We make stage lighting for clubs, mobile DJs and hire firms.
They ask for a small LED moving head spot that aims itself, throws patterns and colours, and can stand or hang.

1. Volume is 2,000 a year. Works cost should be at most 250 euros, complete and tested.
2. Light: at least 5,000 lux at 2 m in open white, in a beam of 13 to 17 degrees, sharp from 3 to 15 m.
3. At least six patterns that rotate and six colours, each with an open place, and an effect that multiplies the image.
4. Patterns are our stock metal discs, 22 mm across, 0.3 mm thick, with a 17 mm image. Hire staff must be able to swap them; a screwdriver for a cover is acceptable.
5. Pan at least 480 degrees and tilt at least 240, with hard limits that protect the wiring.
6. If someone knocks the head, it finds its place again. With the power off, it keeps its tilt.
7. It stands on a floor or hangs from our truss clamps, which have an M10 or M12 bolt. The hanging parts carry ten times the weight.
8. A separate point for a safety cable must catch it after a 200 mm fall. It may need repair afterwards.
9. Base within 270 x 270 mm, height at most 450 mm at any tilt, moving parts within a 330 mm circle, mass at most 8 kg.
10. Mains 100 to 240 V, at most 160 W, with IEC C14 in and C13 out. DMX on 3-pin XLR, in and out. It must also run without a desk, to sound, with its address set on the unit.
11. Indoors, up to 40 °C, eight hours at full light, IP20.
12. We have sheet-metal, machining, moulding, assembly and test departments, and regular suppliers of castings, pressings, extrusions, sintered parts, springs, coatings, optics, motors and electronics.

---

**Design decisions**

1. **Two lenses set the beam.** The 17 mm image and the beam angle fix the focal length. A single 75 mm lens gives 2 atan(8.5/75) = 12.9 degrees, too narrow; a 50 mm lens gives 19.3, too wide. One of about 63 mm would fit the angle, but two share the bending of the light and leave a place for the prism between them. I use achromats of 75 and 100 mm, about 56 mm apart at far focus: 75 x 100 / (175 - 56) = 63 mm, so about 15 degrees. The front lens sits in a barrel with a 6 mm lead and 18 mm of inward travel. A felt ring holds the setting.

2. **A 50 W LED with three condensers.** The emitter is 4.5 mm square and rated at 3,500 lm. I estimate that 1,300 lm leave the front. At 2 m the spot has a radius of 0.27 m and an area of 0.229 m², so 1,300 / 0.229 = about 5,700 lux.

3. **Eight pattern places, nine colour places.** Both wheels have their places on a 32.5 mm radius. Eight pattern places lie 2 x 32.5 x sin 22.5° = 24.9 mm apart, which just takes carriers of 24.4 mm. Nine would lie 22.2 mm apart and collide, but colour filters of 21 mm fit there. That gives seven patterns and eight colours, each with an open place. One sun gear spins all the pattern holders, so one motor serves them all. Each carrier slides under a spring finger and pulls out by a tab. The holders are PPS, which bears the heat and runs dry on the sintered steel carriers. A three-facet prism swings in between the lenses.

4. **Two arms, and tilt that stops short of straight down.** A single arm would save a bearing, but the 2.4 kg head would hang about 92 mm out from it: 2.4 x 9.81 x 0.092 = 2.2 Nm on one joint at all times. Two arms share the weight. The tilt axis is 255 mm above the floor, and the barrel's front corner reaches 145 mm from it. To swing through, the axis would have to rise by at least 21 mm to clear the scoop in the crossbar, for travel nobody needs. I stop at 135 degrees either side of upright. A lug on the belt wheel meets rubber-covered posts.

5. **Balance instead of a brake.** A 320 g steel plate round the rear fan balances the head. I estimate a remaining 40 N mm, against 65 N mm of motor detent at the head. But the twisted harness can add 100 N mm, and 40 + 100 - 65 leaves 75 N mm unheld. So each tilt stub carries a felt ring that rubs on the end of the bearing housing, 3 mm thick and squeezed to 2. I estimate that each presses with 20 N. At a friction of 0.2 and a radius of 19 mm, the two hold 2 x 0.2 x 20 x 19 = about 150 N mm, which costs the motor 150 / 4.5 = 33 of its 300 N mm. Their drag is to be set by test, through the felt's thickness. A brake that held the head without the plate would load the motor more, or need its own release. The cross plate and front plate are aluminium, because they lie ahead of the axis.

6. **Pan of one and a half turns with a loose dog.** A fixed peg allows less than 360 degrees. A slip ring allows endless turning, but it would need a way for each of the 39 wires to the motors, sensors, fan and LED, which the cost aim rules out. Instead a post on the yoke picks up a loose steel dog and pushes it against a fixed screw head. This gives 540 degrees, and the harness runs through the hollow 25 mm shaft.

7. **Belts that a knock can push back.** A worm drive would hold without current, but a blow would go into its teeth. Toothed belts at 54:12 give 4.5:1, and 0.3 x 4.5 = 1.35 Nm from size 17 steppers. Perforated discs on the motors resolve 360 / (36 x 4 x 4.5) = 0.56 degrees at the joint, so lost steps are seen. Hall sensors give the home position.

8. **The hanging load bypasses the tray.** The clamp bolts to a 2 mm steel bracket, whose four M5 screws pass through the tray into the pan bridge. Ten times the weight is 10 x 6.9 x 9.81 = 677 N. Taken as a simple beam between screws 55 mm apart, the moment is 677 x 55 / 4 = 9,300 N mm. The section at the 12.5 mm hole is (115 - 12.5) x 2² / 6 = 68 mm³, so 136 MPa against a yield of 235. Sideways the screws lie 49 mm from the hole, and there the raised crown gives the bracket depth: 338 x 49 = 16,600 N mm on about 150 mm³, or 110 MPa. The bracket ends 2 mm above the floor when the light stands. The safety cable has its own M6 eye in the rear panel.

9. **Power and heat.** The LED driver takes about 56 W and the main board at most 48 W, 104 W together, so a 120 W supply is enough if it still gives that in the warm base; its derating curve is to be checked. A 150 W one could draw over 160 W from the mains. One fan cools the base, one the LED's sink. I estimate 75 °C in the optics bay in a 40 °C room, so the head covers are PC-ABS; the cooler base and yoke have ABS.

**Making 2,000 a year within the cost aim**

- Frames, bridge and plates: laser-cut, bent and powder-coated sheet, with clinched nuts. Castings would add tools for every frame. Holes close to bends are drilled after bending.
- Covers: moulded. Base shell, bezel, yoke shell and head cover each serve both sides, so four tools make eight covers. This asks for draft, even walls and half-turn symmetry.
- Belt wheels, sun gear, pattern holders, lens mount and barrel: moulded. One belt wheel serves both axes.
- Shafts, bearing housings, hubs and lens cells: turned from bar.
- Pattern carriers: pressed and sintered, since 16,000 a year are needed.
- Heat sink: sawn from an extrusion.
- Bought: motors, belts, pulleys, bearings, fans, LED, driver, supply, glass, patterns, sensors, microphone, felt, connectors, feet and screws.

**Assembly**

1. Fit the feet, safety eye, display and fan to the tray.
2. Press the upper pan bearing into its housing and the shaft into the bearing, over the dog. Slide on the spacers and lower bearing, and fit the circlip.
3. Add the bridge, wheel, motor and belt. Screw this unit and the bracket to the tray; fit the boards, supply and sockets.
4. Screw on the yoke frame with its tilt motor.
5. Build the head on the bench, with tilt bearings and felt rings already on their stubs.
6. Screw the head to the arms; fit buffers, tilt wheel and belt. Thread the harness and push in its bushes.
7. Test earth and insulation before the first mains power. Test under DMX with the supply's bare mains parts guarded, close the covers, then test earth and insulation again.

**Check against the brief**

- Works cost: not costed; parts, tools, assembly and test must be priced against the 250 euros before release. Shared tools, bent sheet and stock drives serve it.
- 5,000 lux: to be tested; estimate 5,700.
- Beam: about 15 degrees by calculation, within 13 to 17: met. Focus from 3 to 15 m: to be tested.
- Patterns and colours: met, seven and eight where six of each are asked, plus open places. Prism fitted.
- Stock 22 mm discs: met by size, with a 22.3 mm seat and a 17 mm opening; the swap by hire staff is to be tested. Discs of 24 mm do not seat.
- Pan 540 and tilt 270 degrees between hard stops, against 480 and 240: met. How long the harness bears the twisting between them is to be tested.
- Return after a knock: to be tested. Tilt held without power: to be tested. Where the harness is twisted most, 65 + 150 = 215 N mm hold against 40 + 100 = 140, but the detent and the felt's drag are only estimates.
- Standing, or hanging from an M10 or M12 clamp bolt: met, if the bolt ends at most 16 mm above the bracket, under the wiring. The bracket must come off to fit the clamp, and its crown is too narrow for a washer under an M12 nut. The buyer has yet to say whether his clamps suit this; if they need that washer, the crown must be widened, and a bolt that is too long must be replaced by a shorter one.
- Ten times the weight: to be proof-loaded through the whole chain; only the bracket is worked out here.
- Safety catch: to be tested. I expect the tray to bend and need replacing.
- Base 243 x 237 mm over the side screws and the eye, height 400 mm at the worst tilt, swept circle 290 mm, mass 6.9 kg: met, against 270 x 270, 450 and 330 mm and 8 kg.
- Mains voltage: met, as the supply is rated for 100 to 240 V. Mains power: met if the supply is at least 120 / 160 = 75 % efficient at full load; at 87 % it draws 138 W.
- Mains sockets (C14 in, C13 out), DMX sockets (3-pin XLR, in and out), keys and display: met. A microphone sits on the display board, behind a 2 mm hole in the front panel; running to sound is to be tested with the base fan on.
- Eight hours at 40 °C: to be tested.
- IP20: to be tested. The 12.5 mm clamp hole leads only to insulated low-voltage wiring inside the bridge, but when no clamp fills it, it has no margin against the 12.5 mm test ball. It needs a plug for that case, which isn't in the model yet.

A small stepper on a large stepper's driver overheats, and a tester or repairer could swap plugs that are alike. So the pan and tilt motors have plugs and sockets of 2 mm pitch, at the board and at the motor, and the small motors have 1.5 mm, which do not mate with them. The larger plugs are 10.8 mm over their corners and pass the shaft's 14 mm bore. The leads are drawn without their plugs.

Weak spots still open: plugs of the same kind can be swapped among themselves, so the first motor test must be short, and each plug and its socket must be marked alike. Several mouldings keep sharp inside corners, and the base shell's tool has a shut-off of only 1 degree. Before the tools are cut, those corners need radii and the shell's sides more lean.

design.py (build123d, millimetres) builds the pieces and their assembly, and ends with product, the parts list, where each made piece names the folder of its shop programs. Its other words: bodies: what moves as one, the first standing still; joins: how the copies of a body hold; joints: a tree, each at 0 in the pose drawn; stops: copies that meet at the end of a range; couples: gears, screws, belts and cables; followers: pushed along until they touch; springs: their two ends; cables: drawn only; order: each copy with the way it comes from, and how far; show: about six seconds of the product at work; pushed: stays until it is moved on; in_place: wound, tied or threaded where it sits; yearly: how many are made in a year; spec: the ratings, loads, sizes and flows of such a product. Part 1 of 3:

FILE: design.py
"""LED moving head spot, 50 W: a base, a yoke that pans 540 degrees and a head that tilts 270."""
from functools import cache
from itertools import groupby
from math import acos, asin, cos, degrees, dist, hypot, pi, radians, sin, sqrt, tan

from build123d import *


SUB = Mode.SUBTRACT
STAND = (Align.CENTER, Align.CENTER, Align.MIN)
HANG = (Align.CENTER, Align.CENTER, Align.MAX)
FLIP, HALF_TURN, UPRIGHT, SIDEWAYS = Rot(180, 0, 0), Rot(0, 0, 180), Rot(90, 0, 0), Rot(0, 90, 0)


def polar(r, angle):
    return r * cos(radians(angle)), r * sin(radians(angle))


def ring(frame, r, angles):
    return [frame * Pos(*polar(r, angle)) for angle in angles]


def corners(frame, dx, dy):
    return [frame * Pos(i * dx / 2, j * dy / 2) for i in (-1, 1) for j in (-1, 1)]


def mirrored(frame, *points):
    return [frame * Pos(side * x, *rest) for x, *rest in points for side in (-1, 1)]


def both(places):
    """The places, and the same half a turn further round."""
    return [turn * place for turn in (Location(), HALF_TURN) for place in places]


def within(frame, places, lift=0):
    return [frame * place * Pos(0, 0, lift) for place in places]


def sag(radius, r):
    """How far a sphere falls away from its vertex at r."""
    return radius - sqrt(radius**2 - r**2)


def behind(places, grip):
    """The far ends of screws that pass through grip."""
    return [place * Pos(0, 0, -grip) * FLIP for place in places]


def apart(r1, r2, gap):
    """The angle between two points on radii r1 and r2 that lie gap apart."""
    return degrees(acos((r1**2 + r2**2 - gap**2) / (2 * r1 * r2)))


XY = Location()
SHEET, PLATE, WALL, DRAFT = 1.5, 2, 2.5, 1.5
SLOPE = tan(radians(DRAFT))
CLEAR, COVER_HOLE = {3: 3.4, 4: 4.5, 5: 5.5, 6: 6.6}, 3.8  # mouldings on bent sheet need the wider hole
CLINCH = {3: (4.2, 6.3, 1.5), 4: (5.4, 7.9, 2), 5: (6.4, 8.7, 2)}  # self-clinching nuts: hole, body, height
PITCH = {2.5: 0.45, 3: 0.5, 4: 0.7}
STANDOFF_D, STANDOFF_H, TALL_STANDOFF, PCB = 4.2, 10, 16, 1.6

# Base
FLOOR, BASE_HALF, BASE_TOP, KNEE, SHOULDER = 10, 120, 87, 27, (112.5, 76)
PANEL_Y, BEZEL_DEPTH, BEZEL_LEAN, BEZEL_WALL = 96, 14, 8, 2
WINDOW_BACK, WINDOW_FRONT = (89.5, 18.5, 65, 77), (92, 15, 67, 78)  # half width, sill, top at the side and in the middle
WELL_D, TAB_TOP, SIDE_LEAN = 11.5, 83.5, 1
PANEL = UPRIGHT * Pos(0, 0, PANEL_Y)
REAR = HALF_TURN * PANEL
BEZEL_HOLES = mirrored(XY, (106, 19), (101.5, 65.5))
FAN_SIZE, FAN_DEPTH, FAN_HOLES, GUARD = 60, 15, 50, 1.6
FAN = PANEL * Pos(59.5, 46.5)
DISPLAY_BOARD_SIZE, SPACER = (56, 40), 8
DISPLAY_BOARD = PANEL * Pos(-63.5, 44.5, -SHEET - SPACER - PCB)
DISPLAY_HOLES = corners(XY, 45, 29)
DISPLAY_SIZE, DISPLAY = (37, 13.5, 10), Pos(-0.5, 3)
KEYS = [Pos(-1 + 9.4 * (k - 1.5), -13) for k in range(4)]
MICROPHONE, MICROPHONE_SIZE, MICROPHONE_HOLE = Pos(23, 3), (6, 5), 2
TOP_SEAT = BASE_TOP - 0.5
TOP_SCREWS = mirrored(XY, (12, -87.5, TOP_SEAT))
SIDE_X = BASE_HALF - WALL
SIDE_SCREWS = [Pos(side * BASE_HALF, -40, FLOOR) * Rot(0, side * (90 - SIDE_LEAN), 0) * Pos(-side * 9, 0) for side in (-1, 1)]
FEET = corners(Pos(0, 0, FLOOR) * FLIP, 190, 160)
BASE_NUTS = behind(both(within(PANEL, BEZEL_HOLES)) + FEET, SHEET) + behind(both(TOP_SCREWS), TOP_SEAT - TAB_TOP + SHEET) + behind(both(SIDE_SCREWS), WALL + SHEET)
EYE = REAR * Pos(20, 30) * Rot(0, 0, 90)  # for the safety cable, which pulls in the plane of its ring
XLR_IN, XLR_OUT, INLET, OUTLET = (REAR * Pos(x, 50) for x in (70, 40, -62, -8))
XLR_HOLES, IEC_HOLES = [Pos(-9.5, 12), Pos(9.5, -12)], mirrored(XY, (20, 0))  # D-size XLR, IEC 60320 flange
INLET_BODY, OUTLET_BODY = (27, 31), (32, 24)
SOCKET_SCREWS = [at for frame, pair in ((XLR_IN, XLR_HOLES), (XLR_OUT, XLR_HOLES), (INLET, IEC_HOLES), (OUTLET, IEC_HOLES)) for at in within(frame, pair, 2)]
EARTH = Pos(68, 70, FLOOR)
MAIN_BOARD_SIZE = (140, 64)
MAIN_BOARD = Pos(-78, -4, FLOOR + STANDOFF_H) * Rot(0, 0, 90)
MAIN_HOLES = corners(XY, MAIN_BOARD_SIZE[0] - 9, MAIN_BOARD_SIZE[1] - 9)
PLUGS = {  # where each lead meets the main board
    "supply": (-64, -12), "display": (-65, 10), "dmx in": (65, 8), "dmx out": (65, -8), "pan encoder": (-10, -27.4), "tilt encoder": (-10, 27.4),
    **{name: (-48 + 9 * k, 27.4) for k, name in enumerate(("dimmer", "thermistor", "base fan", "head fan"))},
    **{f"{name} home": (-52 + 10 * k, -27.4) for k, name in enumerate(("pan", "tilt", "colour", "gobo"))},
    **{f"{name} motor": (4 + 22.5 * (k % 3), 27.4 * (-1) ** (k // 3)) for k, name in enumerate(("colour", "spin", "prism", "pan", "tilt", "gobo"))}}
DISPLAY_PLUG = (0, 14.5)
SUPPLY = Pos(83, -8, FLOOR + STANDOFF_H)
SUPPLY_HOLES = corners(XY, 44.45, 95.25)  # 2 x 4 inch open frame
BOARD_POSTS = within(MAIN_BOARD, MAIN_HOLES) + within(SUPPLY, SUPPLY_HOLES)
DRIVER = Pos(0, 66.5, FLOOR + SHEET)
DRIVER_HOLES = mirrored(XY, (36, 0, 2))
TIE_D, TIE_HOLES = 4, mirrored(XY, (6, 0))  # cable ties through these pairs relieve the harness at each joint; the ties are not drawn

# Belt drives (a drive's frame lies on the bearing's face, z toward the wheel, y toward the motor)
BELT_PITCH, BELT_WIDTH, BELT_LINE = 3, 6, 0.38  # HTD 3M
PULLEY_TEETH, WHEEL_TEETH, SUN_PULLEY_TEETH = 12, 54, 30
BELT_Z, SHAFT_END, WHEEL_WEB, RIM = 15, 13, 3, 8
SHAFT_D, SHAFT_BORE, BORE_CHAMFER, FLANGE_D = 25, 14, 0.4, 45  # the bore passes the harness's plugs, which are at most 10.8 over their corners
WHEEL_HOLES = ring(Pos(0, 0, SHAFT_END), 10, (90, 210, 330))
MAGNET_R, MAGNET_D, MAGNET_H = 20, 4, 3
LUG_HALF, LUG_REACH, LUG_Z = 3, 24, 5.2
POST_D, SLEEVE, BUFFER_D = 7, 4, 11  # a stop post is an M4 cap screw's head on a steel sleeve; the tilt posts wear rubber buffers
MOTOR_SIZE, MOTOR_LENGTH, MOTOR_HOLES, MOTOR_THREAD, PILOT, MOTOR_SHAFT = 42.3, 34, 31, 4.5, 22, 5  # NEMA 17
SENSOR_EARS, SENSOR_FLANGE = [Pos(12, y) for y in (-7, 7)], 2.5
ENCODER_R, ENCODER_HOLES, ENCODER_THICK = 12, 36, 0.5
FORK = HALF_TURN * Pos(ENCODER_R, 0, TALL_STANDOFF)

# Pan joint
BRIDGE_TOP, BRIDGE_HALF, BRIDGE_FOOT, BRIDGE_Y, BRIDGE_LENGTH = 48, 41, 57.5, -10, 100
UNDERSIDE = Pos(0, BRIDGE_Y, FLOOR) * FLIP
BRIDGE_SCREWS = corners(UNDERSIDE, 98, 80)
BRACKET_HEIGHT, BRACKET_CROWN, BRACKET_BEND, BRACKET_HALF, CLAMP_HOLE = FLOOR - 2, 11.5, 36, 34, 12.5  # lower than the loaded feet; takes the M10 or M12 bolt of a truss clamp
CLAMP_RELIEF = 22  # in the floor, for that bolt's head or nut
BRACKET_SCREWS = corners(UNDERSIDE * Pos(0, 0, PLATE), 98, 55)  # through the floor into the bridge, so that the floor bears none of the hanging load
PAN = Pos(0, 0, BRIDGE_TOP) * FLIP
BRIDGE_NUTS, BRACKET_NUTS = behind(BRIDGE_SCREWS, SHEET + PLATE), behind(BRACKET_SCREWS, SHEET + 2 * PLATE)
PAN_CENTRES, PAN_RANGE = 59.6, 270
PAN_MOTOR, PAN_SENSOR = PAN * Pos(0, PAN_CENTRES), Pos(MAGNET_R, 0, FLOOR + STANDOFF_H)
PAN_BEARING = (47, 12, 32)  # 6005: outside, width, inner ring
PAN_HOUSING_D, PAN_SEAT, PAN_LIP, PAN_LIP_D = 62, 51, 2.5, 36
SLIP, CIRCLIP, CIRCLIP_GROOVE = 0.02, (31, 23.9, 1.2), 1.3  # the lower bearing is a sliding fit; DIN 471 ring for 25
PAN_SHOULDER_D, PAN_FLANGE, PAN_LENGTH, PAN_BOLT_R = 31, 5, 62, 27.25
PAN_HOUSING_HOLES = ring(XY, PAN_BOLT_R, (45, 135, 225, 315))
PAN_FLANGE_HOLES = ring(Pos(0, 0, -PAN_LENGTH) * FLIP, 17.5, (45, 135, 225, 315))
DOG_THICK, DOG_HALF, DOG_REACH, DOG_POST_R, STOP_HEAD = 3, 4, 34.5, 34.5, 5.5
DOG_RANGE = PAN_RANGE - 180 + degrees(asin((DOG_HALF + POST_D / 2) / DOG_POST_R))
STOP_ANGLE = 180 - DOG_RANGE - degrees(asin((DOG_HALF + STOP_HEAD / 2) / PAN_BOLT_R))
HOUSING_TOP = Pos(0, 0, -PAN_SEAT - PAN_LIP) * FLIP
PAN_STOPS = ring(HOUSING_TOP, PAN_BOLT_R, (-STOP_ANGLE, STOP_ANGLE))

# Yoke
YOKE_FLOOR, ARM_X, ARM_TOP, AXIS_Z = BRIDGE_TOP + PAN_LENGTH, 92, 272, 255
YOKE_HALF, YOKE_GAP, YOKE_BOTTOM, CROSSBAR_TOP = 40, 88.5, 97, 164
YOKE_SIDE = ((125.5, 105), (129.3, 180), (120, 296))
CROWN_Z, CROWN = 181.5, ((80, 109), (116, 105), (124.5, 94))  # the arms' round tops: x and radius
SCOOP_FACE, SCOOP_SEAM = (64, 124), (53, 131)  # room for the nose, also with a buffer squeezed: half width and bottom
YOKE_HOLES = mirrored(XY, (99.5, 267), (99.5, 140), (78, 140), (63.5, 144))
CENTRE_HOLE = Pos(0, 106.5)
YOKE_SCREWS, CENTRE_SCREWS = (both(within(UPRIGHT, places, YOKE_HALF - 1)) for places in (YOKE_HOLES, [CENTRE_HOLE]))
DOG_POST = Pos(DOG_POST_R, 0, YOKE_FLOOR) * FLIP

# Tilt joint
TILT = Location(Plane((ARM_X, 0, AXIS_Z), x_dir=(0, -1, 0), z_dir=(1, 0, 0)))
TILT_CENTRES, TILT_RANGE, POSE = 118.3, 135, 130
TILT_MOTOR, TILT_SENSOR = TILT * Pos(0, TILT_CENTRES), TILT * Pos(0, MAGNET_R + 1, PLATE) * Rot(0, 0, 90)
YOKE_NUTS = behind(YOKE_SCREWS, WALL - 1 + PLATE) + behind(within(TILT_SENSOR, SENSOR_EARS), PLATE)
SENSOR_LEAD, HARNESS_LEAD, SENSOR_HOLE, HARNESS_HOLE = TILT_MOTOR * Pos(27, 12), HALF_TURN * TILT_MOTOR, 7, 22
TILT_BEARING = (37, 7, 28.8)  # 6805
TILT_HOUSING_D, TILT_LIP, TILT_LIP_D, TILT_BOLT_R = 53, 8.5, 33, 22.5  # the lip reaches in to the felt ring on the stub
POST_ANGLE = 180 - TILT_RANGE - degrees(asin((LUG_HALF + BUFFER_D / 2) / TILT_BOLT_R))
TILT_POSTS = ring(XY, TILT_BOLT_R, (90 - POST_ANGLE, 90 + POST_ANGLE))
TILT_HOUSING_HOLES = ring(XY, TILT_BOLT_R, (20, 160, 215, 325))
CHASSIS_X, STUB_SHOULDER_D, STUB_FLANGE = 70.5, 28.5, 4
STUB_LENGTH = ARM_X - CHASSIS_X
TILT_FELT = (44, TILT_LIP_D, STUB_LENGTH - STUB_FLANGE - TILT_BEARING[1] - TILT_LIP)  # drawn as squeezed, from 3 to 2
STUB_HOLES = ring(Pos(0, 0, STUB_FLANGE - STUB_LENGTH), 18.5, (60, 180, 300))
STUB = Pos(ARM_X, 0, 0) * SIDEWAYS
STUB_SCREWS = both(behind(within(STUB, STUB_HOLES), STUB_FLANGE + SHEET))

# Head. Its frame lies on the tilt axis, z along the beam, y toward the top cover.
HEAD = Pos(0, 0, AXIS_Z) * Rot(POSE, 0, 0)
NOSE, TAIL = 104, -84
COVER_ROWS = (  # z, lean, half width at the seam, shoulder edge, shoulder root, spine edge, crown
    (TAIL, 19.5, 69, (54, 45.5), (50.5, 47), (48, 53.5), 57.5),
    (0, 0, 85, (77.5, 51), (60, 58), (55, 69), 73),
    (50, 0, 82, (71, 41), (59, 49), (55.5, 61.5), 70.5),
    (NOSE, -DRAFT, 63, (59, 26), (55.5, 27.5), (54, 42), 58))
LABEL_SIZE, LABEL_Z, LABEL_DEPTH = (65, 35), 50.5, 1.8
VENT_SIZE, VENT_PITCH, VENT_Z = (82, 3), 5.4, -43.5
TAB_Y, FRONT_WELL, REAR_WELL = 30, (48, 85, 12), (60.5, -33, 8)  # x, z, diameter
WELLS = [(Pos(side * x, TAB_Y + WALL, z) * Rot(-90, 0, 0), d) for x, z, d in (FRONT_WELL, REAR_WELL) for side in (-1, 1)]
COVER_SCREWS = both([at for at, _ in WELLS])
FRONT_NUTS, REAR_NUTS = (behind(both([at for at, _ in pair]), WALL + SHEET) for pair in (WELLS[:2], WELLS[2:]))
LED_Z, WHEEL_PLATE_Z, WHEEL_PILLAR, PILLAR, PILLAR_D, PILLAR_R = -26, 0, 35, 40, 6, 49.5
CROSS_Z = WHEEL_PLATE_Z + SHEET + WHEEL_PILLAR
FRONT_PLATE_Z = CROSS_Z + SHEET + PILLAR
DIAGONAL = Rot(0, 0, -45)  # x runs from the gobo motor to the colour motor
WHEEL_PILLARS, PILLARS = mirrored(DIAGONAL, (27, 50), (12, -52)), ring(XY, PILLAR_R, (0, 90, 180, 270))
CHASSIS_SCREWS = both([Pos(CHASSIS_X, y, CROSS_Z + 10) * SIDEWAYS for y in (-14, 14)])
SINK_LENGTH, SINK_DEPTH, SINK_BASE, FINS, FIN, FIN_PITCH = 76, 25, 6, 14, 1.6, 6.25
SINK_HOLES, WEIGHT_HOLES = corners(XY, 10 * FIN_PITCH, 68), mirrored(XY, (6 * FIN_PITCH, 0))
FIN_TIPS = Pos(0, 0, LED_Z - SINK_DEPTH) * FLIP
HEAD_FAN = FIN_TIPS * Pos(0, 0, FAN_DEPTH + GUARD)
WEIGHT_SIZE = (116, 78, 8)  # balances the head on its tilt axis

# Optics. Three condensers fill the gate evenly and image the LED at the prism; two achromats throw the gate at 15 degrees.
LED_SIZE, EMITTER = (52, 40, 2), 4.5
SMALL_LENS_D, LENS_RIM, DOME_D, LENS_GAP = 25, 3, 22.6, 9.5
CONDENSER_RADII, CONDENSER_SEAT = (11.6, 15.6, 26), 2.4  # the seat is an O-ring of 3, squeezed by a fifth
CONDENSERS = [LED_SIZE[2] + CONDENSER_SEAT + k * (LENS_RIM + LENS_GAP) for k in range(3)]  # their rims, above the sink
REAR_LENS, FRONT_LENS, CURVES = (SMALL_LENS_D, 75, 9.5), (50, 100, 17.5), (0.6, 1.33)  # diameter, focal length, thickness; radii over focal length
REAR_LENS_Z = CROSS_Z + SHEET + 1
CELL_D, CELL_FLANGE, CELL_HOLES = 44, 3, both([Pos(2 * FIN_PITCH, 2 * FIN_PITCH)])

# Colour, gobos and prism (each frame lies on its motor's axis, x toward the beam)
WHEEL_R, SIDE_R, GATE, APERTURE = 32.5, 50, 17, 19
SPIN_ASIDE = 3.5  # toward the gobo motor, so that the belt runs clear of the colour wheel and the condenser
GOBO, COLOUR, PRISM = (Rot(0, 0, a) * Pos(-r, 0) for a, r in ((-45, WHEEL_R), (135, WHEEL_R), (135, SIDE_R)))
SPIN = Rot(0, 0, 225) * Pos(-SIDE_R, -SPIN_ASIDE)
SMALL_SIZE, SMALL_LENGTH, SMALL_HOLES, LONG_SHAFT, SHORT_SHAFT = 35.2, 20, 26, 32, 15  # NEMA 14; all four stand behind their plates
SUN_BELT_Z, COLOUR_Z, GOBO_Z, PRISM_Z = 7.8, 9.5, 26.7, 61
HUB_D, HUB_LENGTH, HUB_HOLES = 18, 7, ring(XY, 6, (90, 270))
HUB_SET = Pos(0, 0, HUB_LENGTH / 2) * SIDEWAYS
COLOURS, GOBOS, GOBO_D, FILTER_D, DISC_R = 8, 7, 22, 21, 43.5
COLOUR_PLACES = ring(XY, WHEEL_R, [k * 360 / (COLOURS + 1) for k in range(COLOURS + 1)])
WHEEL_MAGNET = Pos(-15, 0)
WHEEL_SENSORS = [GOBO * WHEEL_MAGNET * Pos(0, 0, CROSS_Z) * HALF_TURN * FLIP, COLOUR * WHEEL_MAGNET * Pos(0, 0, WHEEL_PLATE_Z + SHEET) * HALF_TURN]
WHEEL_PLATE_NUTS = behind(within(WHEEL_SENSORS[1], SENSOR_EARS), SHEET)
CROSS_PLATE_NUTS = behind(CHASSIS_SCREWS, 2 * SHEET) + behind(within(WHEEL_SENSORS[0], SENSOR_EARS) + within(XY, CELL_HOLES, CROSS_Z + SHEET), SHEET)
PRISM_D, PRISM_RIM = 34, 18
PILLAR_REACH = dist(polar(SIDE_R, 45), (0, PILLAR_R))
PILLAR_ANGLE = apart(SIDE_R, PILLAR_REACH, PILLAR_R)
PRISM_SWING = PILLAR_ANGLE - apart(SIDE_R, PILLAR_REACH, PRISM_RIM + PILLAR_D / 2)
COIL_WIRE, COIL_R, COIL_PITCH, COIL_Z, COIL_HOOK, COIL_LEG = 0.6, 3.5, 1.6, CROSS_Z + 2.4, 15, 42  # the spring that parks the prism
COIL_ELBOW, COIL_TIP = 1.5, PRISM_Z + SHEET + 1
COIL_START = PILLAR_ANGLE + degrees(acos((COIL_R + (COIL_WIRE + PILLAR_D) / 2) / PILLAR_REACH))
COIL_ANGLE = 9 * 360 - PRISM_SWING - degrees(acos(COIL_R / COIL_HOOK)) - COIL_START

# Plug-in gobo holders (on the gobo wheel, z toward the LED). The first stays empty, for the open beam.
GOBO_ANGLES = [k * 360 / (GOBOS + 1) for k in range(GOBOS + 1)]
CARRIERS = [Rot(0, 0, a) * Pos(WHEEL_R, 0, SHEET) for a in GOBO_ANGLES]
CARRIER_D, CARRIER_H, CARRIER_PLATE, CARRIER_RECESS, TAB_R = 24.4, 4.8, 1.8, (21.2, 1.6), 45
TONGUE_TIP, TONGUE_WIDTH, STUDS, STUD_D, STUD_H = 11.5, 6, [Pos(6.5, y) for y in (-11, 11)], 2.5, 0.7
FINGER_R, FINGER_WIDTH, FINGER_THICK = 19, 5, 0.4
MODULE, BACKLASH, HOLDER_TEETH, SUN_TEETH, GEAR_FACE = 0.5, 0.1, 44, 86, 3.6
JOURNAL_D, JOURNAL, JOURNAL_PLAY, SEAT_D, SEAT_Z, HOLDER_TOP, GOBO_THICK, GOBO_WIRE = 19.4, 4.7, 0.2, 24.2, 4.8, 8.1, 0.3, 1
GEAR_Z = SHEET + CARRIER_H + 0.1
HOLDER_WIRE = 0.8
HOLDER_RING, HOLDER_RING_Z = (JOURNAL_D / 2 - 0.25 + HOLDER_WIRE / 2, HOLDER_WIRE, 30), SHEET + CARRIER_RECESS[1] - HOLDER_WIRE / 2 - 0.05 - GEAR_Z
HOLDERS = [Pos(*polar(WHEEL_R, a), GEAR_Z) * Rot(0, 0, 180 + (180 + a * SUN_TEETH) / HOLDER_TEETH + a) for a in GOBO_ANGLES]
SUN_Z, SUN_FACE, SUN_WEB, SUN_BUSH, SUN_BORE = GEAR_Z + 0.9, 2.5, (2, 4), (8, MOTOR_SHAFT + 0.03, 16), 7.95

# Focus: sharp at 2.5 m with the barrel 4 in, and at infinity with it 9 in, of 18
MOUNT_Z, MOUNT_FLANGE, COLLAR_Z, COLLAR_D = FRONT_PLATE_Z + SHEET, 3.5, 114, 88
BARREL_D, BARREL_REAR, GRIP_Z, BARREL_FRONT, GRIP_D, RIBS = 82, 82, 132, 137, 91.5, 60
LEAD, GROOVE_DEPTH, GROOVE_FLOOR, GROOVE_TOP, GROOVE_Z, GROOVE_TURNS = 6, 1.5, 2.6, 4, 88, 7
FOCUS_OUT, GUIDE_D, GUIDE_R, GUIDE_BOSS = 45, 2.5, 47.8, 6
GUIDES = [Rot(0, 0, a) * Pos(GUIDE_R, 0, GROOVE_Z + LEAD * a / 360) * SIDEWAYS for a in range(FOCUS_OUT, 360, 120)]

FELT_R, FELT_THICK, FELT_WIDTH, FELT_Z, FELT_ANGLE = BARREL_D / 2 + 1.25, 1.5, 2 * LEAD, 101, 356  # two leads wide, so it bears evenly on the thread's lands
LENS_Z, LENS_SEAT_Z, LENS_WIRE = 118, 114.8, 1.6  # the front vertex, and the shoulder for its O-ring
LENS_RING_R = FRONT_LENS[0] / 2 - 0.2
LENS_RING_Z = LENS_Z - FRONT_LENS[2] + sag(CURVES[1] * FRONT_LENS[1] + LENS_WIRE / 2, LENS_RING_R) - LENS_WIRE / 2


# ---- Features that several pieces share

def spun(*points):
    """A solid of revolution about z through (r, z) points."""
    with BuildPart() as solid:
        with BuildSketch(Plane.XZ):
            with BuildLine():
                Polyline(*points, close=True)
            make_face()
        revolve(axis=Axis.Z)
    return solid.part


def folded(plane, points, width, t):
    """Sheet of thickness t along a centre line, bent at an inner radius of t."""
    with BuildPart() as strip:
        with BuildSketch(plane):
            with BuildLine():
                FilletPolyline(*points, radius=1.5 * t)
            trace(line_width=t)
        extrude(amount=width / 2, both=True)
    return strip.part

def holes(places, d, reach):
    with Locations(*places):
        Cylinder(d / 2, 2 * reach, mode=SUB)


def tapped(places, d, depth):
    """Blind threads, drilled three pitches deeper."""
    core, drilled = (d - PITCH[d]) / 2, depth + 3 * PITCH[d]
    hole = spun((0, 0), (d / 2, 0), (d / 2, -depth), (core, -depth), (core, -drilled), (0, -drilled - 0.6 * core))
    with Locations(*places):
        add(hole, mode=SUB)


def pocket(r, floor, mouth):
    """A round recess with draft and a rounded floor."""
    with BuildPart() as recess:
        add(spun((0, floor), (r, floor), (r + SLOPE * abs(mouth - floor), mouth), (0, mouth)))
        fillet(edges().filter_by(GeomType.CIRCLE).sort_by(SortBy.RADIUS)[0], 0.8)
    return recess.part


def inset_by(face, amount):
    return Face(face.face().outer_wire().offset_2d(-amount, kind=Kind.INTERSECTION)) if amount else face.face()


def lofted(bottom, top, height):
    """A straight-sided solid between two outlines."""
    return Solid.make_loft([bottom.outer_wire(), top.outer_wire().moved(Pos(0, 0, height))], ruled=True)


def belt_r(teeth):
    return teeth * BELT_PITCH / (2 * pi) - BELT_LINE


def belt_teeth(teeth):
    with BuildSketch() as outline:
        Circle(belt_r(teeth))
        with PolarLocations(belt_r(teeth), teeth):
            SlotOverall(2.5, 1.9, mode=SUB)
    return outline.sketch


def gear_teeth(teeth):
    """Involute teeth of 20 degrees, the first on the x axis."""
    r = MODULE * teeth / 2

    def flank(middle, side):
        for radius in (r - 1.25 * MODULE, r, r + MODULE)[::-side]:
            a = acos(r * cos(radians(20)) / radius)
            half = (pi * MODULE - BACKLASH) / (4 * r) + tan(radians(20)) - radians(20) - tan(a) + a
            yield polar(radius, middle + side * degrees(half))

    flanks = [list(flank(k * 360 / teeth, side)) for k in range(teeth) for side in (-1, 1)]
    pairs = zip(flanks, flanks[1:] + flanks[:1])
    return Face(Wire([edge for one, after in pairs for edge in (Edge.make_three_point_arc(*one), Edge.make_line(one[-1], after[0]))]))


def motor_slots(frame, spacing, t):
    """Slots on a NEMA face; the motor slides in them to tighten its belt."""
    with BuildPart() as slots:
        with BuildSketch(frame):
            SlotCenterToCenter(2, PILOT + 1, rotation=90)
            with GridLocations(spacing, spacing, 2, 2):
                SlotCenterToCenter(2, CLEAR[3], rotation=90)
        extrude(amount=t)
    return slots.part


# ---- Base

def base_outline(bottom=FLOOR):
    foot, knee = ((BASE_HALF - (z - FLOOR) * tan(radians(SIDE_LEAN)), z) for z in (bottom, KNEE))
    with BuildSketch() as outline:
        with BuildLine():
            Polyline(SHOULDER, knee, foot, *[(-x, z) for x, z in (foot, knee, SHOULDER)])
            ThreePointArc(SHOULDER, (0, BASE_TOP), (-SHOULDER[0], SHOULDER[1]))
        make_face()
        fillet(outline.vertices().group_by(Axis.Y)[-1], 6)
    return outline.sketch


def make_base_frame():
    y, z, top = PANEL_Y - SHEET / 2, FLOOR + SHEET / 2, TAB_TOP - SHEET / 2
    x, lean = SIDE_X - SHEET / 2 - SHEET / 2 * tan(radians(SIDE_LEAN)), 14 * tan(radians(SIDE_LEAN))
    with BuildPart() as frame:
        add(folded(Plane.YZ, [(-y, BASE_TOP), (-y, z), (y, z), (y, BASE_TOP)], 222, SHEET))
        with BuildSketch(Plane.XZ):
            add(inset_by(base_outline(0), WALL + 0.5))
            Rectangle(2 * BASE_HALF, 2 * (TAB_TOP - 2 * SHEET), mode=Mode.INTERSECT)
        extrude(amount=PANEL_Y, both=True, mode=Mode.INTERSECT)
        add(folded(Plane.XZ, [(lean - x, z + 14), (-x, z), (x, z), (x - lean, z + 14)], 170, SHEET))
        for side in (-1, 1):
            add(folded(Plane.YZ, [(side * y, 70), (side * y, top), (side * 83, top)], 36, SHEET))
        holes(BASE_NUTS, CLINCH[3][0], 2)
        holes(SOCKET_SCREWS + within(DRIVER, DRIVER_HOLES), CLEAR[3], 4)
        holes(corners(FAN, FAN_HOLES, FAN_HOLES) + within(DISPLAY_BOARD, DISPLAY_HOLES, SPACER), CLEAR[3], 4)
        holes(within(DISPLAY_BOARD, KEYS, SPACER), 4.5, 4)
        holes(within(DISPLAY_BOARD, [MICROPHONE], SPACER), MICROPHONE_HOLE, 4)
        holes([FAN], 55, 2)
        holes([XLR_IN, XLR_OUT], 24, 2)
        for at, (w, h) in ((DISPLAY_BOARD * DISPLAY * Pos(0, 0, SPACER), DISPLAY_SIZE[:2]), (INLET, INLET_BODY), (OUTLET, OUTLET_BODY)):
            with Locations(at):
                Box(w + 0.8, h + 0.8, 8, mode=SUB)
        holes(BOARD_POSTS + within(PAN_SENSOR, SENSOR_EARS), STANDOFF_D, STANDOFF_H)
        holes(BRIDGE_SCREWS, CLEAR[4], 2)
        holes(corners(PAN_MOTOR * Pos(0, 0, BRIDGE_TOP - FLOOR), MOTOR_HOLES, MOTOR_HOLES), 8, 2)  # a driver reaches the pan motor's screws
        holes(within(Pos(-4, 31, FLOOR), TIE_HOLES), TIE_D, 2)
        holes(BRACKET_SCREWS, CLEAR[5], 2 * PLATE)
        holes([UNDERSIDE], CLAMP_RELIEF, 2)
        holes([EYE], CLEAR[6], 2)
        holes([EARTH], 4, 2)
        with BuildSketch(Plane.XY.offset(FLOOR)):
            with Locations((MAIN_BOARD.position.X - 4, MAIN_BOARD.position.Y)), GridLocations(0, 9, 1, 12):
                SlotOverall(40, 4)  # air outlets
        extrude(amount=SHEET, mode=SUB)
    return frame.part


def make_bracket():
    rise = BRACKET_HEIGHT - PLATE
    half = [(BRACKET_HALF, PLATE / 2), (BRACKET_CROWN + rise / tan(radians(BRACKET_BEND)), PLATE / 2), (BRACKET_CROWN, PLATE / 2 + rise)]
    with BuildPart() as bracket:
        add(folded(Plane.YZ, [*half, *[(-y, z) for y, z in half[::-1]]], 2 * BRIDGE_FOOT, PLATE).moved(UNDERSIDE))
        holes([UNDERSIDE], CLAMP_HOLE, BRACKET_HEIGHT + 1)
        holes(BRACKET_SCREWS, CLEAR[5], PLATE + 1)
    return bracket.part


def shell_body(inset, past=0):
    with BuildPart() as body:
        with BuildSketch(Plane.XZ.offset(0.1 - past)):
            add(inset_by(base_outline(0), inset))
        extrude(amount=PANEL_Y - 0.3 + 2 * past)
    return body.part


def shell_slots():
    """Open slots for the side screws."""
    with BuildPart() as slots:
        for at in SIDE_SCREWS:
            with BuildSketch(Plane.YZ.offset(at.position.X)):
                with Locations((at.position.Y, at.position.Z + 1.8)):
                    Trapezoid(4.2, 14, 88.5, align=(Align.CENTER, Align.MAX))
            extrude(amount=20, both=True)
    return slots.part


def make_base_shell():
    with BuildPart() as shell:
        add(shell_body(0))
        add(shell_body(WALL, 1), mode=SUB)
        split(bisect_by=Plane.XY.offset(FLOOR))
        with Locations(*[(at.position.X, at.position.Y, TAB_TOP) for at in TOP_SCREWS]):
            Cone(4, 4.2, 2, align=STAND)
        with Locations(*TOP_SCREWS):
            Cylinder(3.3, 2, align=STAND, mode=SUB)
        holes(TOP_SCREWS, COVER_HOLE, 4)
        holes([Pos(0, 0, BASE_TOP)], PAN_HOUSING_D + 2, 6)
        add(shell_slots(), mode=SUB)
    return shell.part


def bezel_window(size, grow):
    half, sill, side, middle = size
    with BuildSketch() as window:
        with BuildLine():
            Polyline((-half, side), (-half, sill), (half, sill), (half, side))
            ThreePointArc((half, side), (0, middle), (-half, side))
        make_face()
        fillet(window.vertices(), 3)
    return inset_by(window.sketch, -grow)


def bezel_body(inset):
    outline, depth = base_outline(), BEZEL_DEPTH - inset
    with BuildPart() as body:
        add(lofted(inset_by(outline, inset), inset_by(outline, inset + depth * SLOPE), depth))
        add(lofted(bezel_window(WINDOW_BACK, inset), bezel_window(WINDOW_FRONT, inset), BEZEL_DEPTH), mode=SUB)
        split(bisect_by=Plane(Pos(0, KNEE, BEZEL_DEPTH - inset) * Rot(-BEZEL_LEAN, 0, 0)), keep=Keep.BOTTOM)
    return body.part


def bezel_wells(grow=0):
    with BuildPart() as wells:
        with Locations(*within(XY, BEZEL_HOLES, max(WALL - 2 * grow, 0))):
            Cone(WELL_D / 2 - 0.3 + grow, WELL_D / 2 + grow, BEZEL_DEPTH, align=STAND)
    return wells.part


def make_bezel():
    with BuildPart() as bezel:
        add(bezel_body(0))
        add(bezel_body(BEZEL_WALL) - bezel_wells(1.6), mode=SUB)
        add(bezel_wells(), mode=SUB)
        holes(BEZEL_HOLES, COVER_HOLE, 3)
    return bezel.part


def make_board(size, mounts):
    with BuildPart() as board:
        with BuildSketch():
            RectangleRounded(*size, 2)
        extrude(amount=PCB)
        holes(mounts, 3.2, PCB)
    return board.part


def make_main_board():
    return make_board(MAIN_BOARD_SIZE, MAIN_HOLES)


def make_display_board():
    return make_board(DISPLAY_BOARD_SIZE, DISPLAY_HOLES)


# ---- Pan and tilt joints

def make_bridge():
    x, top, foot = BRIDGE_HALF, BRIDGE_TOP - PLATE / 2, FLOOR + SHEET + PLATE / 2
    with BuildPart() as bridge:
        add(folded(Plane.XZ.offset(-BRIDGE_Y), [(-BRIDGE_FOOT, foot), (-x, foot), (-x, top), (x, top), (x, foot), (BRIDGE_FOOT, foot)], BRIDGE_LENGTH, PLATE))
        with BuildSketch(PAN_MOTOR):
            RectangleRounded(50, 45, 4)
            RectangleRounded(62, 27, 2)
        extrude(amount=PLATE)
        add(motor_slots(PAN_MOTOR, MOTOR_HOLES, PLATE), mode=SUB)
        holes([PAN], PAN_LIP_D, PLATE)
        holes(within(PAN, PAN_HOUSING_HOLES), CLEAR[4], PLATE)
        holes(BRIDGE_NUTS, CLINCH[4][0], PLATE)
        holes(BRACKET_NUTS, CLINCH[5][0], PLATE)
        holes(within(PAN_MOTOR * FORK, SENSOR_EARS), STANDOFF_D, TALL_STANDOFF)
    return bridge.part


def housing_profile(outside, seat_d, seat, lip_d, lip, tight=0):
    """With tight, only so much of the bore is a press fit."""
    r, bore = outside / 2, seat_d / 2
    mouth = [(bore, tight - seat), (bore + SLIP / 2, tight + 0.5 - seat), (bore + SLIP / 2, -0.5)] if tight else [(bore, -0.5)]
    return [(bore + 0.5, 0), (r - 0.5, 0), (r, -0.5), (r, 0.5 - seat - lip), (r - 0.5, -seat - lip), (lip_d / 2, -seat - lip), (lip_d / 2, -seat), (bore, -seat), *mouth]


PAN_HOUSING = housing_profile(PAN_HOUSING_D, PAN_BEARING[0], PAN_SEAT, PAN_LIP_D, PAN_LIP, PAN_BEARING[1])
TILT_HOUSING = housing_profile(TILT_HOUSING_D, *TILT_BEARING[:2], TILT_LIP_D, TILT_LIP)
THREAD_DEPTH = 9


def make_pan_housing():
    with BuildPart() as housing:
        add(spun(*PAN_HOUSING))
        tapped(PAN_HOUSING_HOLES, 4, THREAD_DEPTH + 1)
        tapped(PAN_STOPS, 3, THREAD_DEPTH)
    return housing.part


def make_tilt_housing():
    with BuildPart() as housing:
        add(spun(*TILT_HOUSING))
        tapped(TILT_HOUSING_HOLES, 3, THREAD_DEPTH)  # blind, so that the felt rubs on a whole face
        tapped(TILT_POSTS, 4, THREAD_DEPTH)
    return housing.part


def shaft_profile(seat, shoulder_d, length, flange, tight=0):
    """With tight, only so much of the shank is a press fit."""
    r, shoulder, rim, bore = SHAFT_D / 2, shoulder_d / 2, FLANGE_D / 2, SHAFT_BORE / 2
    lead = [(r - SLIP / 2, SHAFT_END - 0.3), (r - SLIP / 2, tight + 0.5 - seat), (r, tight - seat)] if tight else [(r, SHAFT_END - 0.3)]
    return [(bore + BORE_CHAMFER, SHAFT_END), (r - 0.3, SHAFT_END), *lead, (r, -seat), (shoulder, -seat), (shoulder, flange - length),
            (rim - 0.5, flange - length), (rim, flange - length - 0.5), (rim, 0.5 - length), (rim - 0.5, -length),
            (bore + BORE_CHAMFER, -length), (bore, BORE_CHAMFER - length), (bore, SHAFT_END - BORE_CHAMFER)]


PAN_SHAFT = shaft_profile(PAN_SEAT, PAN_SHOULDER_D, PAN_LENGTH, PAN_FLANGE, PAN_BEARING[1])
TILT_STUB = shaft_profile(TILT_BEARING[1], STUB_SHOULDER_D, STUB_LENGTH, STUB_FLANGE)


def make_pan_shaft():
    with BuildPart() as shaft:
        add(spun(*PAN_SHAFT))
        add(make_ring(SHAFT_D + 1, CIRCLIP[1], CIRCLIP_GROOVE), mode=SUB)
        tapped(WHEEL_HOLES, 3, THREAD_DEPTH)
        holes(PAN_FLANGE_HOLES, 4, PAN_FLANGE)
    return shaft.part


def make_tilt_stub():
    with BuildPart() as stub:
        add(spun(*TILT_STUB))
        tapped(WHEEL_HOLES, 3, THREAD_DEPTH)
        holes(STUB_HOLES, 3, STUB_FLANGE)
    return stub.part


def tube_profile(outside, bore, length):
    return [(bore / 2, length), (outside / 2 - 0.3, length), (outside / 2, length - 0.3), (outside / 2, 0.3), (outside / 2 - 0.3, 0), (bore / 2, 0)]


BEARING_SPACER, INNER_SPACER = (tube_profile(*size, PAN_SEAT - 2 * PAN_BEARING[1]) for size in ((PAN_BEARING[0] - 0.2, 42), (29.5, SHAFT_D + 0.2)))


def make_bearing_spacer():
    return spun(*BEARING_SPACER)


def make_inner_spacer():
    return spun(*INNER_SPACER)


def make_stop_dog():
    with BuildPart() as dog:
        with BuildSketch():
            Circle(FLANGE_D / 2 - 1)
            Rectangle(DOG_REACH, 2 * DOG_HALF, align=(Align.MAX, Align.CENTER))
            fillet(vertices().filter_by(lambda v: -DOG_REACH + 1 < v.X < 0), 1)
            Circle(DOG_REACH - 0.1, mode=Mode.INTERSECT)
            Circle(PAN_SHOULDER_D / 2 + 0.3, mode=SUB)
        extrude(amount=DOG_THICK)
    return dog.part


def make_belt_wheel():
    low, high, web, inside = BELT_Z - RIM / 2, BELT_Z + RIM / 2, SHAFT_END + WHEEL_WEB, belt_r(WHEEL_TEETH) - 3.6
    socket = Pos(MAGNET_R, 0, BELT_Z)
    with BuildPart() as wheel:
        with BuildSketch(Plane.XY.offset(low)):
            add(belt_teeth(WHEEL_TEETH))
        extrude(amount=RIM)
        add([pocket(inside, SHAFT_END, low), pocket(inside, web, high)], mode=SUB)
        with BuildSketch(Plane.XY.offset(SHAFT_END)), Locations((-LUG_REACH, 0)):
            Rectangle(LUG_REACH - SHAFT_D / 2 - 1, 2 * LUG_HALF + 0.1, align=(Align.MIN, Align.CENTER))
        extrude(amount=LUG_Z - SHAFT_END, taper=0.6)  # the lug that meets the tilt stops; on the pan shaft it runs free
        add(spun((SHAFT_D / 2 + 0.25, 2), (14.4, 2), (14.8, SHAFT_END), (SHAFT_D / 2 + 0.1, SHAFT_END)))
        with Locations(socket):
            add(spun((0, -RIM / 2), (3.6, -RIM / 2), (3.7, 0), (3.6, RIM / 2), (0, RIM / 2)))
        holes([socket], MAGNET_D + 0.2, RIM)
        holes(WHEEL_HOLES, 3.2, WHEEL_WEB)
        holes([Pos(0, 0, web)], SHAFT_BORE + 0.2, WHEEL_WEB)
    return wheel.part


def make_clamp_ring():
    with BuildPart() as clamp:
        add(make_ring(28, SHAFT_BORE + 0.2, SHEET))
        holes(within(XY, WHEEL_HOLES, -SHAFT_END), 3.2, SHEET)
    return clamp.part


def make_encoder_disc():
    with BuildPart() as disc:
        with BuildSketch():
            Circle(ENCODER_R + 2)
            Circle(MOTOR_SHAFT / 2 + 0.05, mode=SUB)
            with PolarLocations(ENCODER_R, ENCODER_HOLES):
                Circle(0.55, mode=SUB)
        extrude(amount=ENCODER_THICK)
    return disc.part

# ---- Yoke

def make_yoke_frame():
    x, y, z = ARM_X + PLATE / 2, YOKE_HALF - WALL - PLATE / 2, YOKE_FLOOR + PLATE / 2
    with BuildPart() as frame:
        add(folded(Plane.YZ, [(-y, 149), (-y, z), (y, z), (y, 149)], 172, PLATE))
        with BuildSketch(Plane.XZ):
            Polygon((-58, 150), (-36, 117), (36, 117), (58, 150), align=None)
        extrude(amount=YOKE_HALF, both=True, mode=SUB)
        with Locations(*both([Pos(0, y - 1.5 * PLATE, z)])):
            Box(14, 10, 20, align=(Align.CENTER, Align.MIN, Align.CENTER), mode=SUB)
        add(folded(Plane.YZ, [(-y, YOKE_BOTTOM + 3.5), (-y, z), (y, z), (y, YOKE_BOTTOM + 3.5)], 10, PLATE))
        holes(CENTRE_SCREWS, 3, WALL + PLATE)
        add(folded(Plane.XZ, [(-x, ARM_TOP), (-x, z), (x, z), (x, ARM_TOP)], 2 * y - 3 * PLATE, PLATE))
        with Locations(XY, HALF_TURN):
            add(folded(Plane.XY.offset(ARM_TOP - 70), [(x + 12, -y), (x, -y), (x, y), (x + 12, y)], 140, PLATE))
        add(motor_slots(TILT_MOTOR, MOTOR_HOLES, PLATE), mode=SUB)
        with Locations(*both([TILT])):
            Cylinder(TILT_LIP_D / 2, 2 * PLATE, mode=SUB)
            Box(SHAFT_D + 1, 30, 2 * PLATE, align=(Align.CENTER, Align.MAX, Align.CENTER), mode=SUB)
        holes(both(within(TILT, TILT_HOUSING_HOLES)), CLEAR[3], PLATE)
        holes(YOKE_NUTS, CLINCH[3][0], PLATE)
        holes(within(PAN, PAN_FLANGE_HOLES) + within(TILT, TILT_POSTS) + [DOG_POST], CLEAR[4], PLATE)
        holes(within(Pos(-40, 0, YOKE_FLOOR) * Rot(0, 0, 90), TIE_HOLES) + within(HALF_TURN * TILT * Pos(0, 60), TIE_HOLES), TIE_D, PLATE)
        holes([Pos(0, 0, YOKE_FLOOR)], SHAFT_BORE + 2, PLATE)
        holes(within(TILT_MOTOR * FORK, SENSOR_EARS), STANDOFF_D, TALL_STANDOFF)
        holes([SENSOR_LEAD], SENSOR_HOLE, PLATE)
        with Locations(SENSOR_LEAD):  # the leads are laid in through this slit
            Box(8, 3, 2 * PLATE, align=(Align.MIN, Align.CENTER, Align.CENTER), mode=SUB)
        holes([HARNESS_LEAD], HARNESS_HOLE, PLATE)
    return frame.part


def yoke_outline(inset):
    low, middle, high = ((x - inset, z + inset) for x, z in YOKE_SIDE)
    gap, crossbar = YOKE_GAP + inset, CROSSBAR_TOP - inset
    with BuildSketch() as outline:
        with BuildLine():
            ThreePointArc(low, middle, high)
            Polyline(high, (gap, high[1]), (gap, crossbar))
            mirror(about=Plane.YZ)
            Line((-gap, crossbar), (gap, crossbar))
            ThreePointArc(low, (0, YOKE_BOTTOM + inset), (-low[0], low[1]))
        make_face()
        fillet(outline.vertices().group_by(Axis.Y)[0], 5 - inset)
    return outline.face()

def yoke_body(inset):
    """The solid half of the yoke, from the seam at z = 0 to its face."""
    depth = YOKE_HALF - inset
    with BuildPart() as body:
        add(lofted(yoke_outline(inset - depth * SLOPE), yoke_outline(inset), depth))
        for side in (-1, 1):
            with BuildSketch(Pos(0, CROWN_Z, -2) * Rot(-10, 0, 0)):
                points = [(x - inset / 2, r - inset) for x, r in CROWN]
                Polygon(*[(side * x, r) for x, r in [*points, (132, 85 - inset), (132, 130), (CROWN[0][0] - 2, 130)]], align=None)
            revolve(axis=Axis((0, CROWN_Z, -2), (1, 0, 0)), revolution_arc=50, mode=SUB)
        for z, (half, bottom) in ((0, SCOOP_SEAM), (YOKE_HALF, SCOOP_FACE)):
            r = (half**2 + (CROSSBAR_TOP - bottom) ** 2) / (2 * (CROSSBAR_TOP - bottom))
            with BuildSketch(Pos(0, bottom + r, z) * Rot(0, 0, 90)):
                Circle(r + inset)
        loft(ruled=True, mode=SUB)
        fillet(faces().sort_by(Axis.Z)[-1].edges(), 1)
    return body.part


def yoke_notches():
    """The halves of the holes round the pan and tilt housings."""
    with BuildPart() as notches:
        with Locations(Pos(0, YOKE_BOTTOM - 10) * UPRIGHT):
            Cylinder(PAN_HOUSING_D / 2 + 1, 40)
        with Locations(Pos(0, AXIS_Z) * SIDEWAYS):
            Cylinder(TILT_HOUSING_D / 2 + 1, 2 * ARM_X + 6)
    return notches.part


def make_yoke_shell():
    with BuildPart() as shell:
        add(yoke_body(0))
        add(yoke_body(WALL), mode=SUB)
        add(yoke_notches(), mode=SUB)
        holes(within(XY, [*YOKE_HOLES, CENTRE_HOLE], YOKE_HALF), 7.5, 1)
        holes(within(XY, [*YOKE_HOLES, CENTRE_HOLE], YOKE_HALF), COVER_HOLE, WALL)
    return shell.part


# ---- Head

def cover_section(row, inset):
    z, lean, seam, edge, root, spine, crown = row
    side = [(seam + (seam - edge[0]) * 10 / edge[1], -10), edge, root, spine]
    with BuildSketch() as section:
        with BuildLine():
            Polyline(*side[::-1], *[(-x, y) for x, y in side])
            ThreePointArc(spine, (0, crown), (-spine[0], spine[1]))
        make_face()
        if not inset:
            fillet(section.vertices().filter_by(lambda v: round(abs(v.X), 1) in (edge[0], spine[0])), 1.5)
    shift = inset * ((z == TAIL) - (z == NOSE))
    return inset_by(section.sketch, 1.06 * inset).outer_wire().moved(Pos(0, 0, z) * Rot(lean, 0, 0) * Pos(0, 0, shift))


@cache
def cover_body(inset):
    """The solid half of the head: a straight tail and a curved nose that meet in a crease."""
    sections = [cover_section(row, inset) for row in COVER_ROWS]
    return Solid.make_loft(sections[:2]) + Solid.make_loft(sections[1:])


def cover_wells(grow=0):
    with BuildPart() as wells:
        for at, d in WELLS:
            with Locations(at * Pos(0, 0, -min(2 * grow, WALL))):
                Cone(d / 2 - 0.4 + grow, d / 2 + 0.4 + grow, 42, align=STAND)
    return wells.part


def cover_notches():
    """The halves of the holes for the lens mount, the tilt housings and the fan's air."""
    with BuildPart() as notches:
        with Locations((0, 0, NOSE - 8)):
            Cylinder(COLLAR_D / 2 + 1, 60, align=STAND)
        with Locations((0, 0, TAIL + 16)):
            Cylinder(FAN_SIZE / 2 - 4, 60, align=HANG)
        with Locations(*both([Pos(CHASSIS_X, 0) * SIDEWAYS])):
            Cylinder(TILT_HOUSING_D / 2 + 1, 60, align=STAND)
    return notches.part


def cover_label(grow=0):
    """The label's recess, whose floor follows the crown."""
    with BuildPart() as label:
        with BuildSketch(Pos(0, 80, LABEL_Z) * UPRIGHT):
            RectangleRounded(LABEL_SIZE[0] + 2 * grow, LABEL_SIZE[1] + 2 * grow, 3.5 + grow)
        extrude(amount=25)
        add(cover_body(0).moved(Pos(0, -LABEL_DEPTH - grow, 0)), mode=SUB)
    return label.part


def make_head_cover():
    with BuildPart() as cover:
        add(cover_body(0))
        add(cover_body(WALL) - cover_wells(1.6) - cover_label(2.2), mode=SUB)
        split(bisect_by=Plane.XZ, keep=Keep.BOTTOM)
        add(cover_label(), mode=SUB)
        add(cover_wells(), mode=SUB)
        holes([at for at, _ in WELLS], COVER_HOLE, WALL + 0.5)
        add(cover_notches(), mode=SUB)
        with BuildSketch(Pos(0, 80, VENT_Z) * UPRIGHT):
            with GridLocations(0, VENT_PITCH, 1, 7):
                RectangleRounded(*VENT_SIZE, 0.8)
        extrude(amount=36, mode=SUB)
    return cover.part


def cover_tabs(x, width, z, to):
    """Four tabs that bend from a cross plate at z to take the covers' screws."""
    y = TAB_Y - SHEET / 2
    return [folded(Plane.YZ.offset(side * x), [(-y, to), (-y, z + SHEET / 2), (y, z + SHEET / 2), (y, to)], width, SHEET) for side in (-1, 1)]


def make_chassis():
    x, z = CHASSIS_X - SHEET / 2, LED_Z + SHEET / 2
    with BuildPart() as chassis:
        add(folded(Plane.XZ, [(-x, CROSS_Z + 16), (-x, z), (x, z), (x, CROSS_Z + 16)], 46, SHEET))
        with BuildSketch(Plane.XY.offset(LED_Z)):
            RectangleRounded(98, 98, 5)
        extrude(amount=SHEET)
        add(cover_tabs(REAR_WELL[0], 10, LED_Z, REAR_WELL[1] - 5))
        with BuildSketch(Plane.XY.offset(LED_Z)):
            RectangleRounded(LED_SIZE[0] + 2, LED_SIZE[1] + 2, 2)
        extrude(amount=SHEET, mode=SUB)
        holes(within(XY, SINK_HOLES + WEIGHT_HOLES, LED_Z) + CHASSIS_SCREWS + STUB_SCREWS, CLEAR[3], SHEET)
        holes(REAR_NUTS, CLINCH[3][0], SHEET)
        holes(within(Pos(-52, -12, LED_Z), TIE_HOLES), TIE_D, SHEET)
        holes(both([STUB]), SHAFT_BORE + 2, STUB_LENGTH + SHEET)
    return chassis.part


def motor_holes(frame, z):
    holes([frame * Pos(0, 0, z)], PILOT + 0.5, SHEET)
    holes(corners(frame * Pos(0, 0, z), SMALL_HOLES, SMALL_HOLES), CLEAR[3], SHEET)


def make_wheel_plate():
    """A cross that leaves room for the harness at the left stub, and for fingers at the gobos."""
    with BuildPart() as plate:
        with BuildSketch(DIAGONAL * Pos(0, 0, WHEEL_PLATE_Z)):
            Polygon((-52, -20), (-18, -20), (-18, -58), (18, -58), (18, -20), (65, -20), (65, 20), (33, 20), (33, 56), (20, 69), (-20, 69), (-33, 56), (-33, 20), (-52, 20), align=None)
            fillet(vertices(), 3)
        extrude(amount=SHEET)
        holes([Pos(0, 0, WHEEL_PLATE_Z)], 30, SHEET)
        add(motor_slots(SPIN * Pos(0, 0, WHEEL_PLATE_Z) * Rot(0, 0, 90), SMALL_HOLES, SHEET), mode=SUB)
        for frame in (GOBO, COLOUR):
            motor_holes(frame, WHEEL_PLATE_Z)
        holes(within(XY, WHEEL_PILLARS, WHEEL_PLATE_Z), CLEAR[3], SHEET)
        holes(WHEEL_PLATE_NUTS, CLINCH[3][0], SHEET)
    return plate.part


def make_cross_plate():
    x, z = CHASSIS_X - 1.5 * SHEET, CROSS_Z + SHEET / 2
    with BuildPart() as plate:
        add(folded(Plane.XZ, [(-x, CROSS_Z + 15), (-x, z), (x, z), (x, CROSS_Z + 15)], 40, SHEET))
        with BuildSketch(Plane.XY.offset(CROSS_Z)):
            Rectangle(120, 120)
            chamfer(vertices(), 20)
        extrude(amount=SHEET)
        holes([Pos(0, 0, CROSS_Z)], 21, SHEET)
        motor_holes(PRISM, CROSS_Z)
        holes(within(XY, PILLARS + WHEEL_PILLARS, CROSS_Z), CLEAR[3], SHEET)
        holes(CROSS_PLATE_NUTS, CLINCH[3][0], SHEET)
    return plate.part


def make_front_plate():
    with BuildPart() as plate:
        with BuildSketch(Plane.XY.offset(FRONT_PLATE_Z)):
            RectangleRounded(112, 2 * (TAB_Y - 3 * SHEET), 2)
            Rectangle(76, 110)
            chamfer(vertices().filter_by(lambda v: abs(v.Y) > 50), 16)
        extrude(amount=SHEET)
        add(cover_tabs(FRONT_WELL[0], 10, FRONT_PLATE_Z, FRONT_WELL[1] + 5))
        holes([Pos(0, 0, MOUNT_Z)], BARREL_D + 1.4, SHEET)
        holes(within(XY, PILLARS, MOUNT_Z), CLEAR[3], SHEET)
        holes(FRONT_NUTS, CLINCH[3][0], SHEET)
    return plate.part


def sink_section():
    with BuildSketch() as section:
        Rectangle((FINS - 1) * FIN_PITCH + FIN, SINK_BASE, align=(Align.CENTER, Align.MAX))
        with GridLocations(FIN_PITCH, 0, FINS, 1):
            Rectangle(FIN, SINK_DEPTH, align=(Align.CENTER, Align.MAX))
    return section.sketch


SINK_THREADS = SINK_HOLES + CELL_HOLES + WEIGHT_HOLES + corners(XY, FAN_HOLES, FAN_HOLES)


def make_heat_sink():
    with BuildPart() as sink:
        with BuildSketch(Plane.XZ):
            add(sink_section())
        extrude(amount=SINK_LENGTH / 2, both=True)
        holes(SINK_THREADS, 3, SINK_BASE)
    return sink.part


def make_counterweight():
    with BuildPart() as weight:
        with BuildSketch():
            RectangleRounded(*WEIGHT_SIZE[:2], 8)
            RectangleRounded(FAN_SIZE + 2, FAN_SIZE + 2, 4, mode=SUB)
        extrude(amount=WEIGHT_SIZE[2])
        holes(WEIGHT_HOLES, CLEAR[3], WEIGHT_SIZE[2])
    return weight.part


def cell_profile(seat):
    """A flanged tube that takes lenses from behind, against a lip."""
    bore, lip = SMALL_LENS_D / 2 + 0.1, SMALL_LENS_D / 2 - 1
    return [(lip, seat + 1), (13.7, seat + 1), (14, seat + 0.7), (14, CELL_FLANGE), (CELL_D / 2, CELL_FLANGE), (CELL_D / 2, 0), (bore, 0), (bore, seat), (lip, seat)]


CONDENSER_HOLDER = cell_profile(CONDENSERS[-1] + LENS_RIM - LED_SIZE[2])
LENS_CELL = cell_profile(REAR_LENS_Z + REAR_LENS[2] - sag(CURVES[0] * REAR_LENS[1], SMALL_LENS_D / 2 - 1) - CROSS_Z - SHEET)


def cell(profile):
    with BuildPart() as holder:
        add(spun(*profile))
        holes(CELL_HOLES, CLEAR[3], CELL_FLANGE)
    return holder.part


def make_condenser_holder():
    return cell(CONDENSER_HOLDER)


def make_lens_cell():
    return cell(LENS_CELL)


HUB = tube_profile(HUB_D, MOTOR_SHAFT, HUB_LENGTH)


def make_hub():
    with BuildPart() as hub:
        add(spun(*HUB))
        holes(HUB_HOLES, 3, HUB_LENGTH)
        holes([HUB_SET * Pos(0, 0, HUB_D / 2)], 3, HUB_D / 2)
    return hub.part


def hub_holes(centred=False):
    holes([XY], MOTOR_SHAFT if centred else MOTOR_SHAFT + 0.4, SHEET)
    holes(HUB_HOLES, CLEAR[3], SHEET)


def wheel_disc(places, centred=False):
    Cylinder(DISC_R, SHEET, align=STAND)
    holes(places, APERTURE, SHEET)
    holes([WHEEL_MAGNET], MAGNET_D + 0.1, SHEET)
    hub_holes(centred)
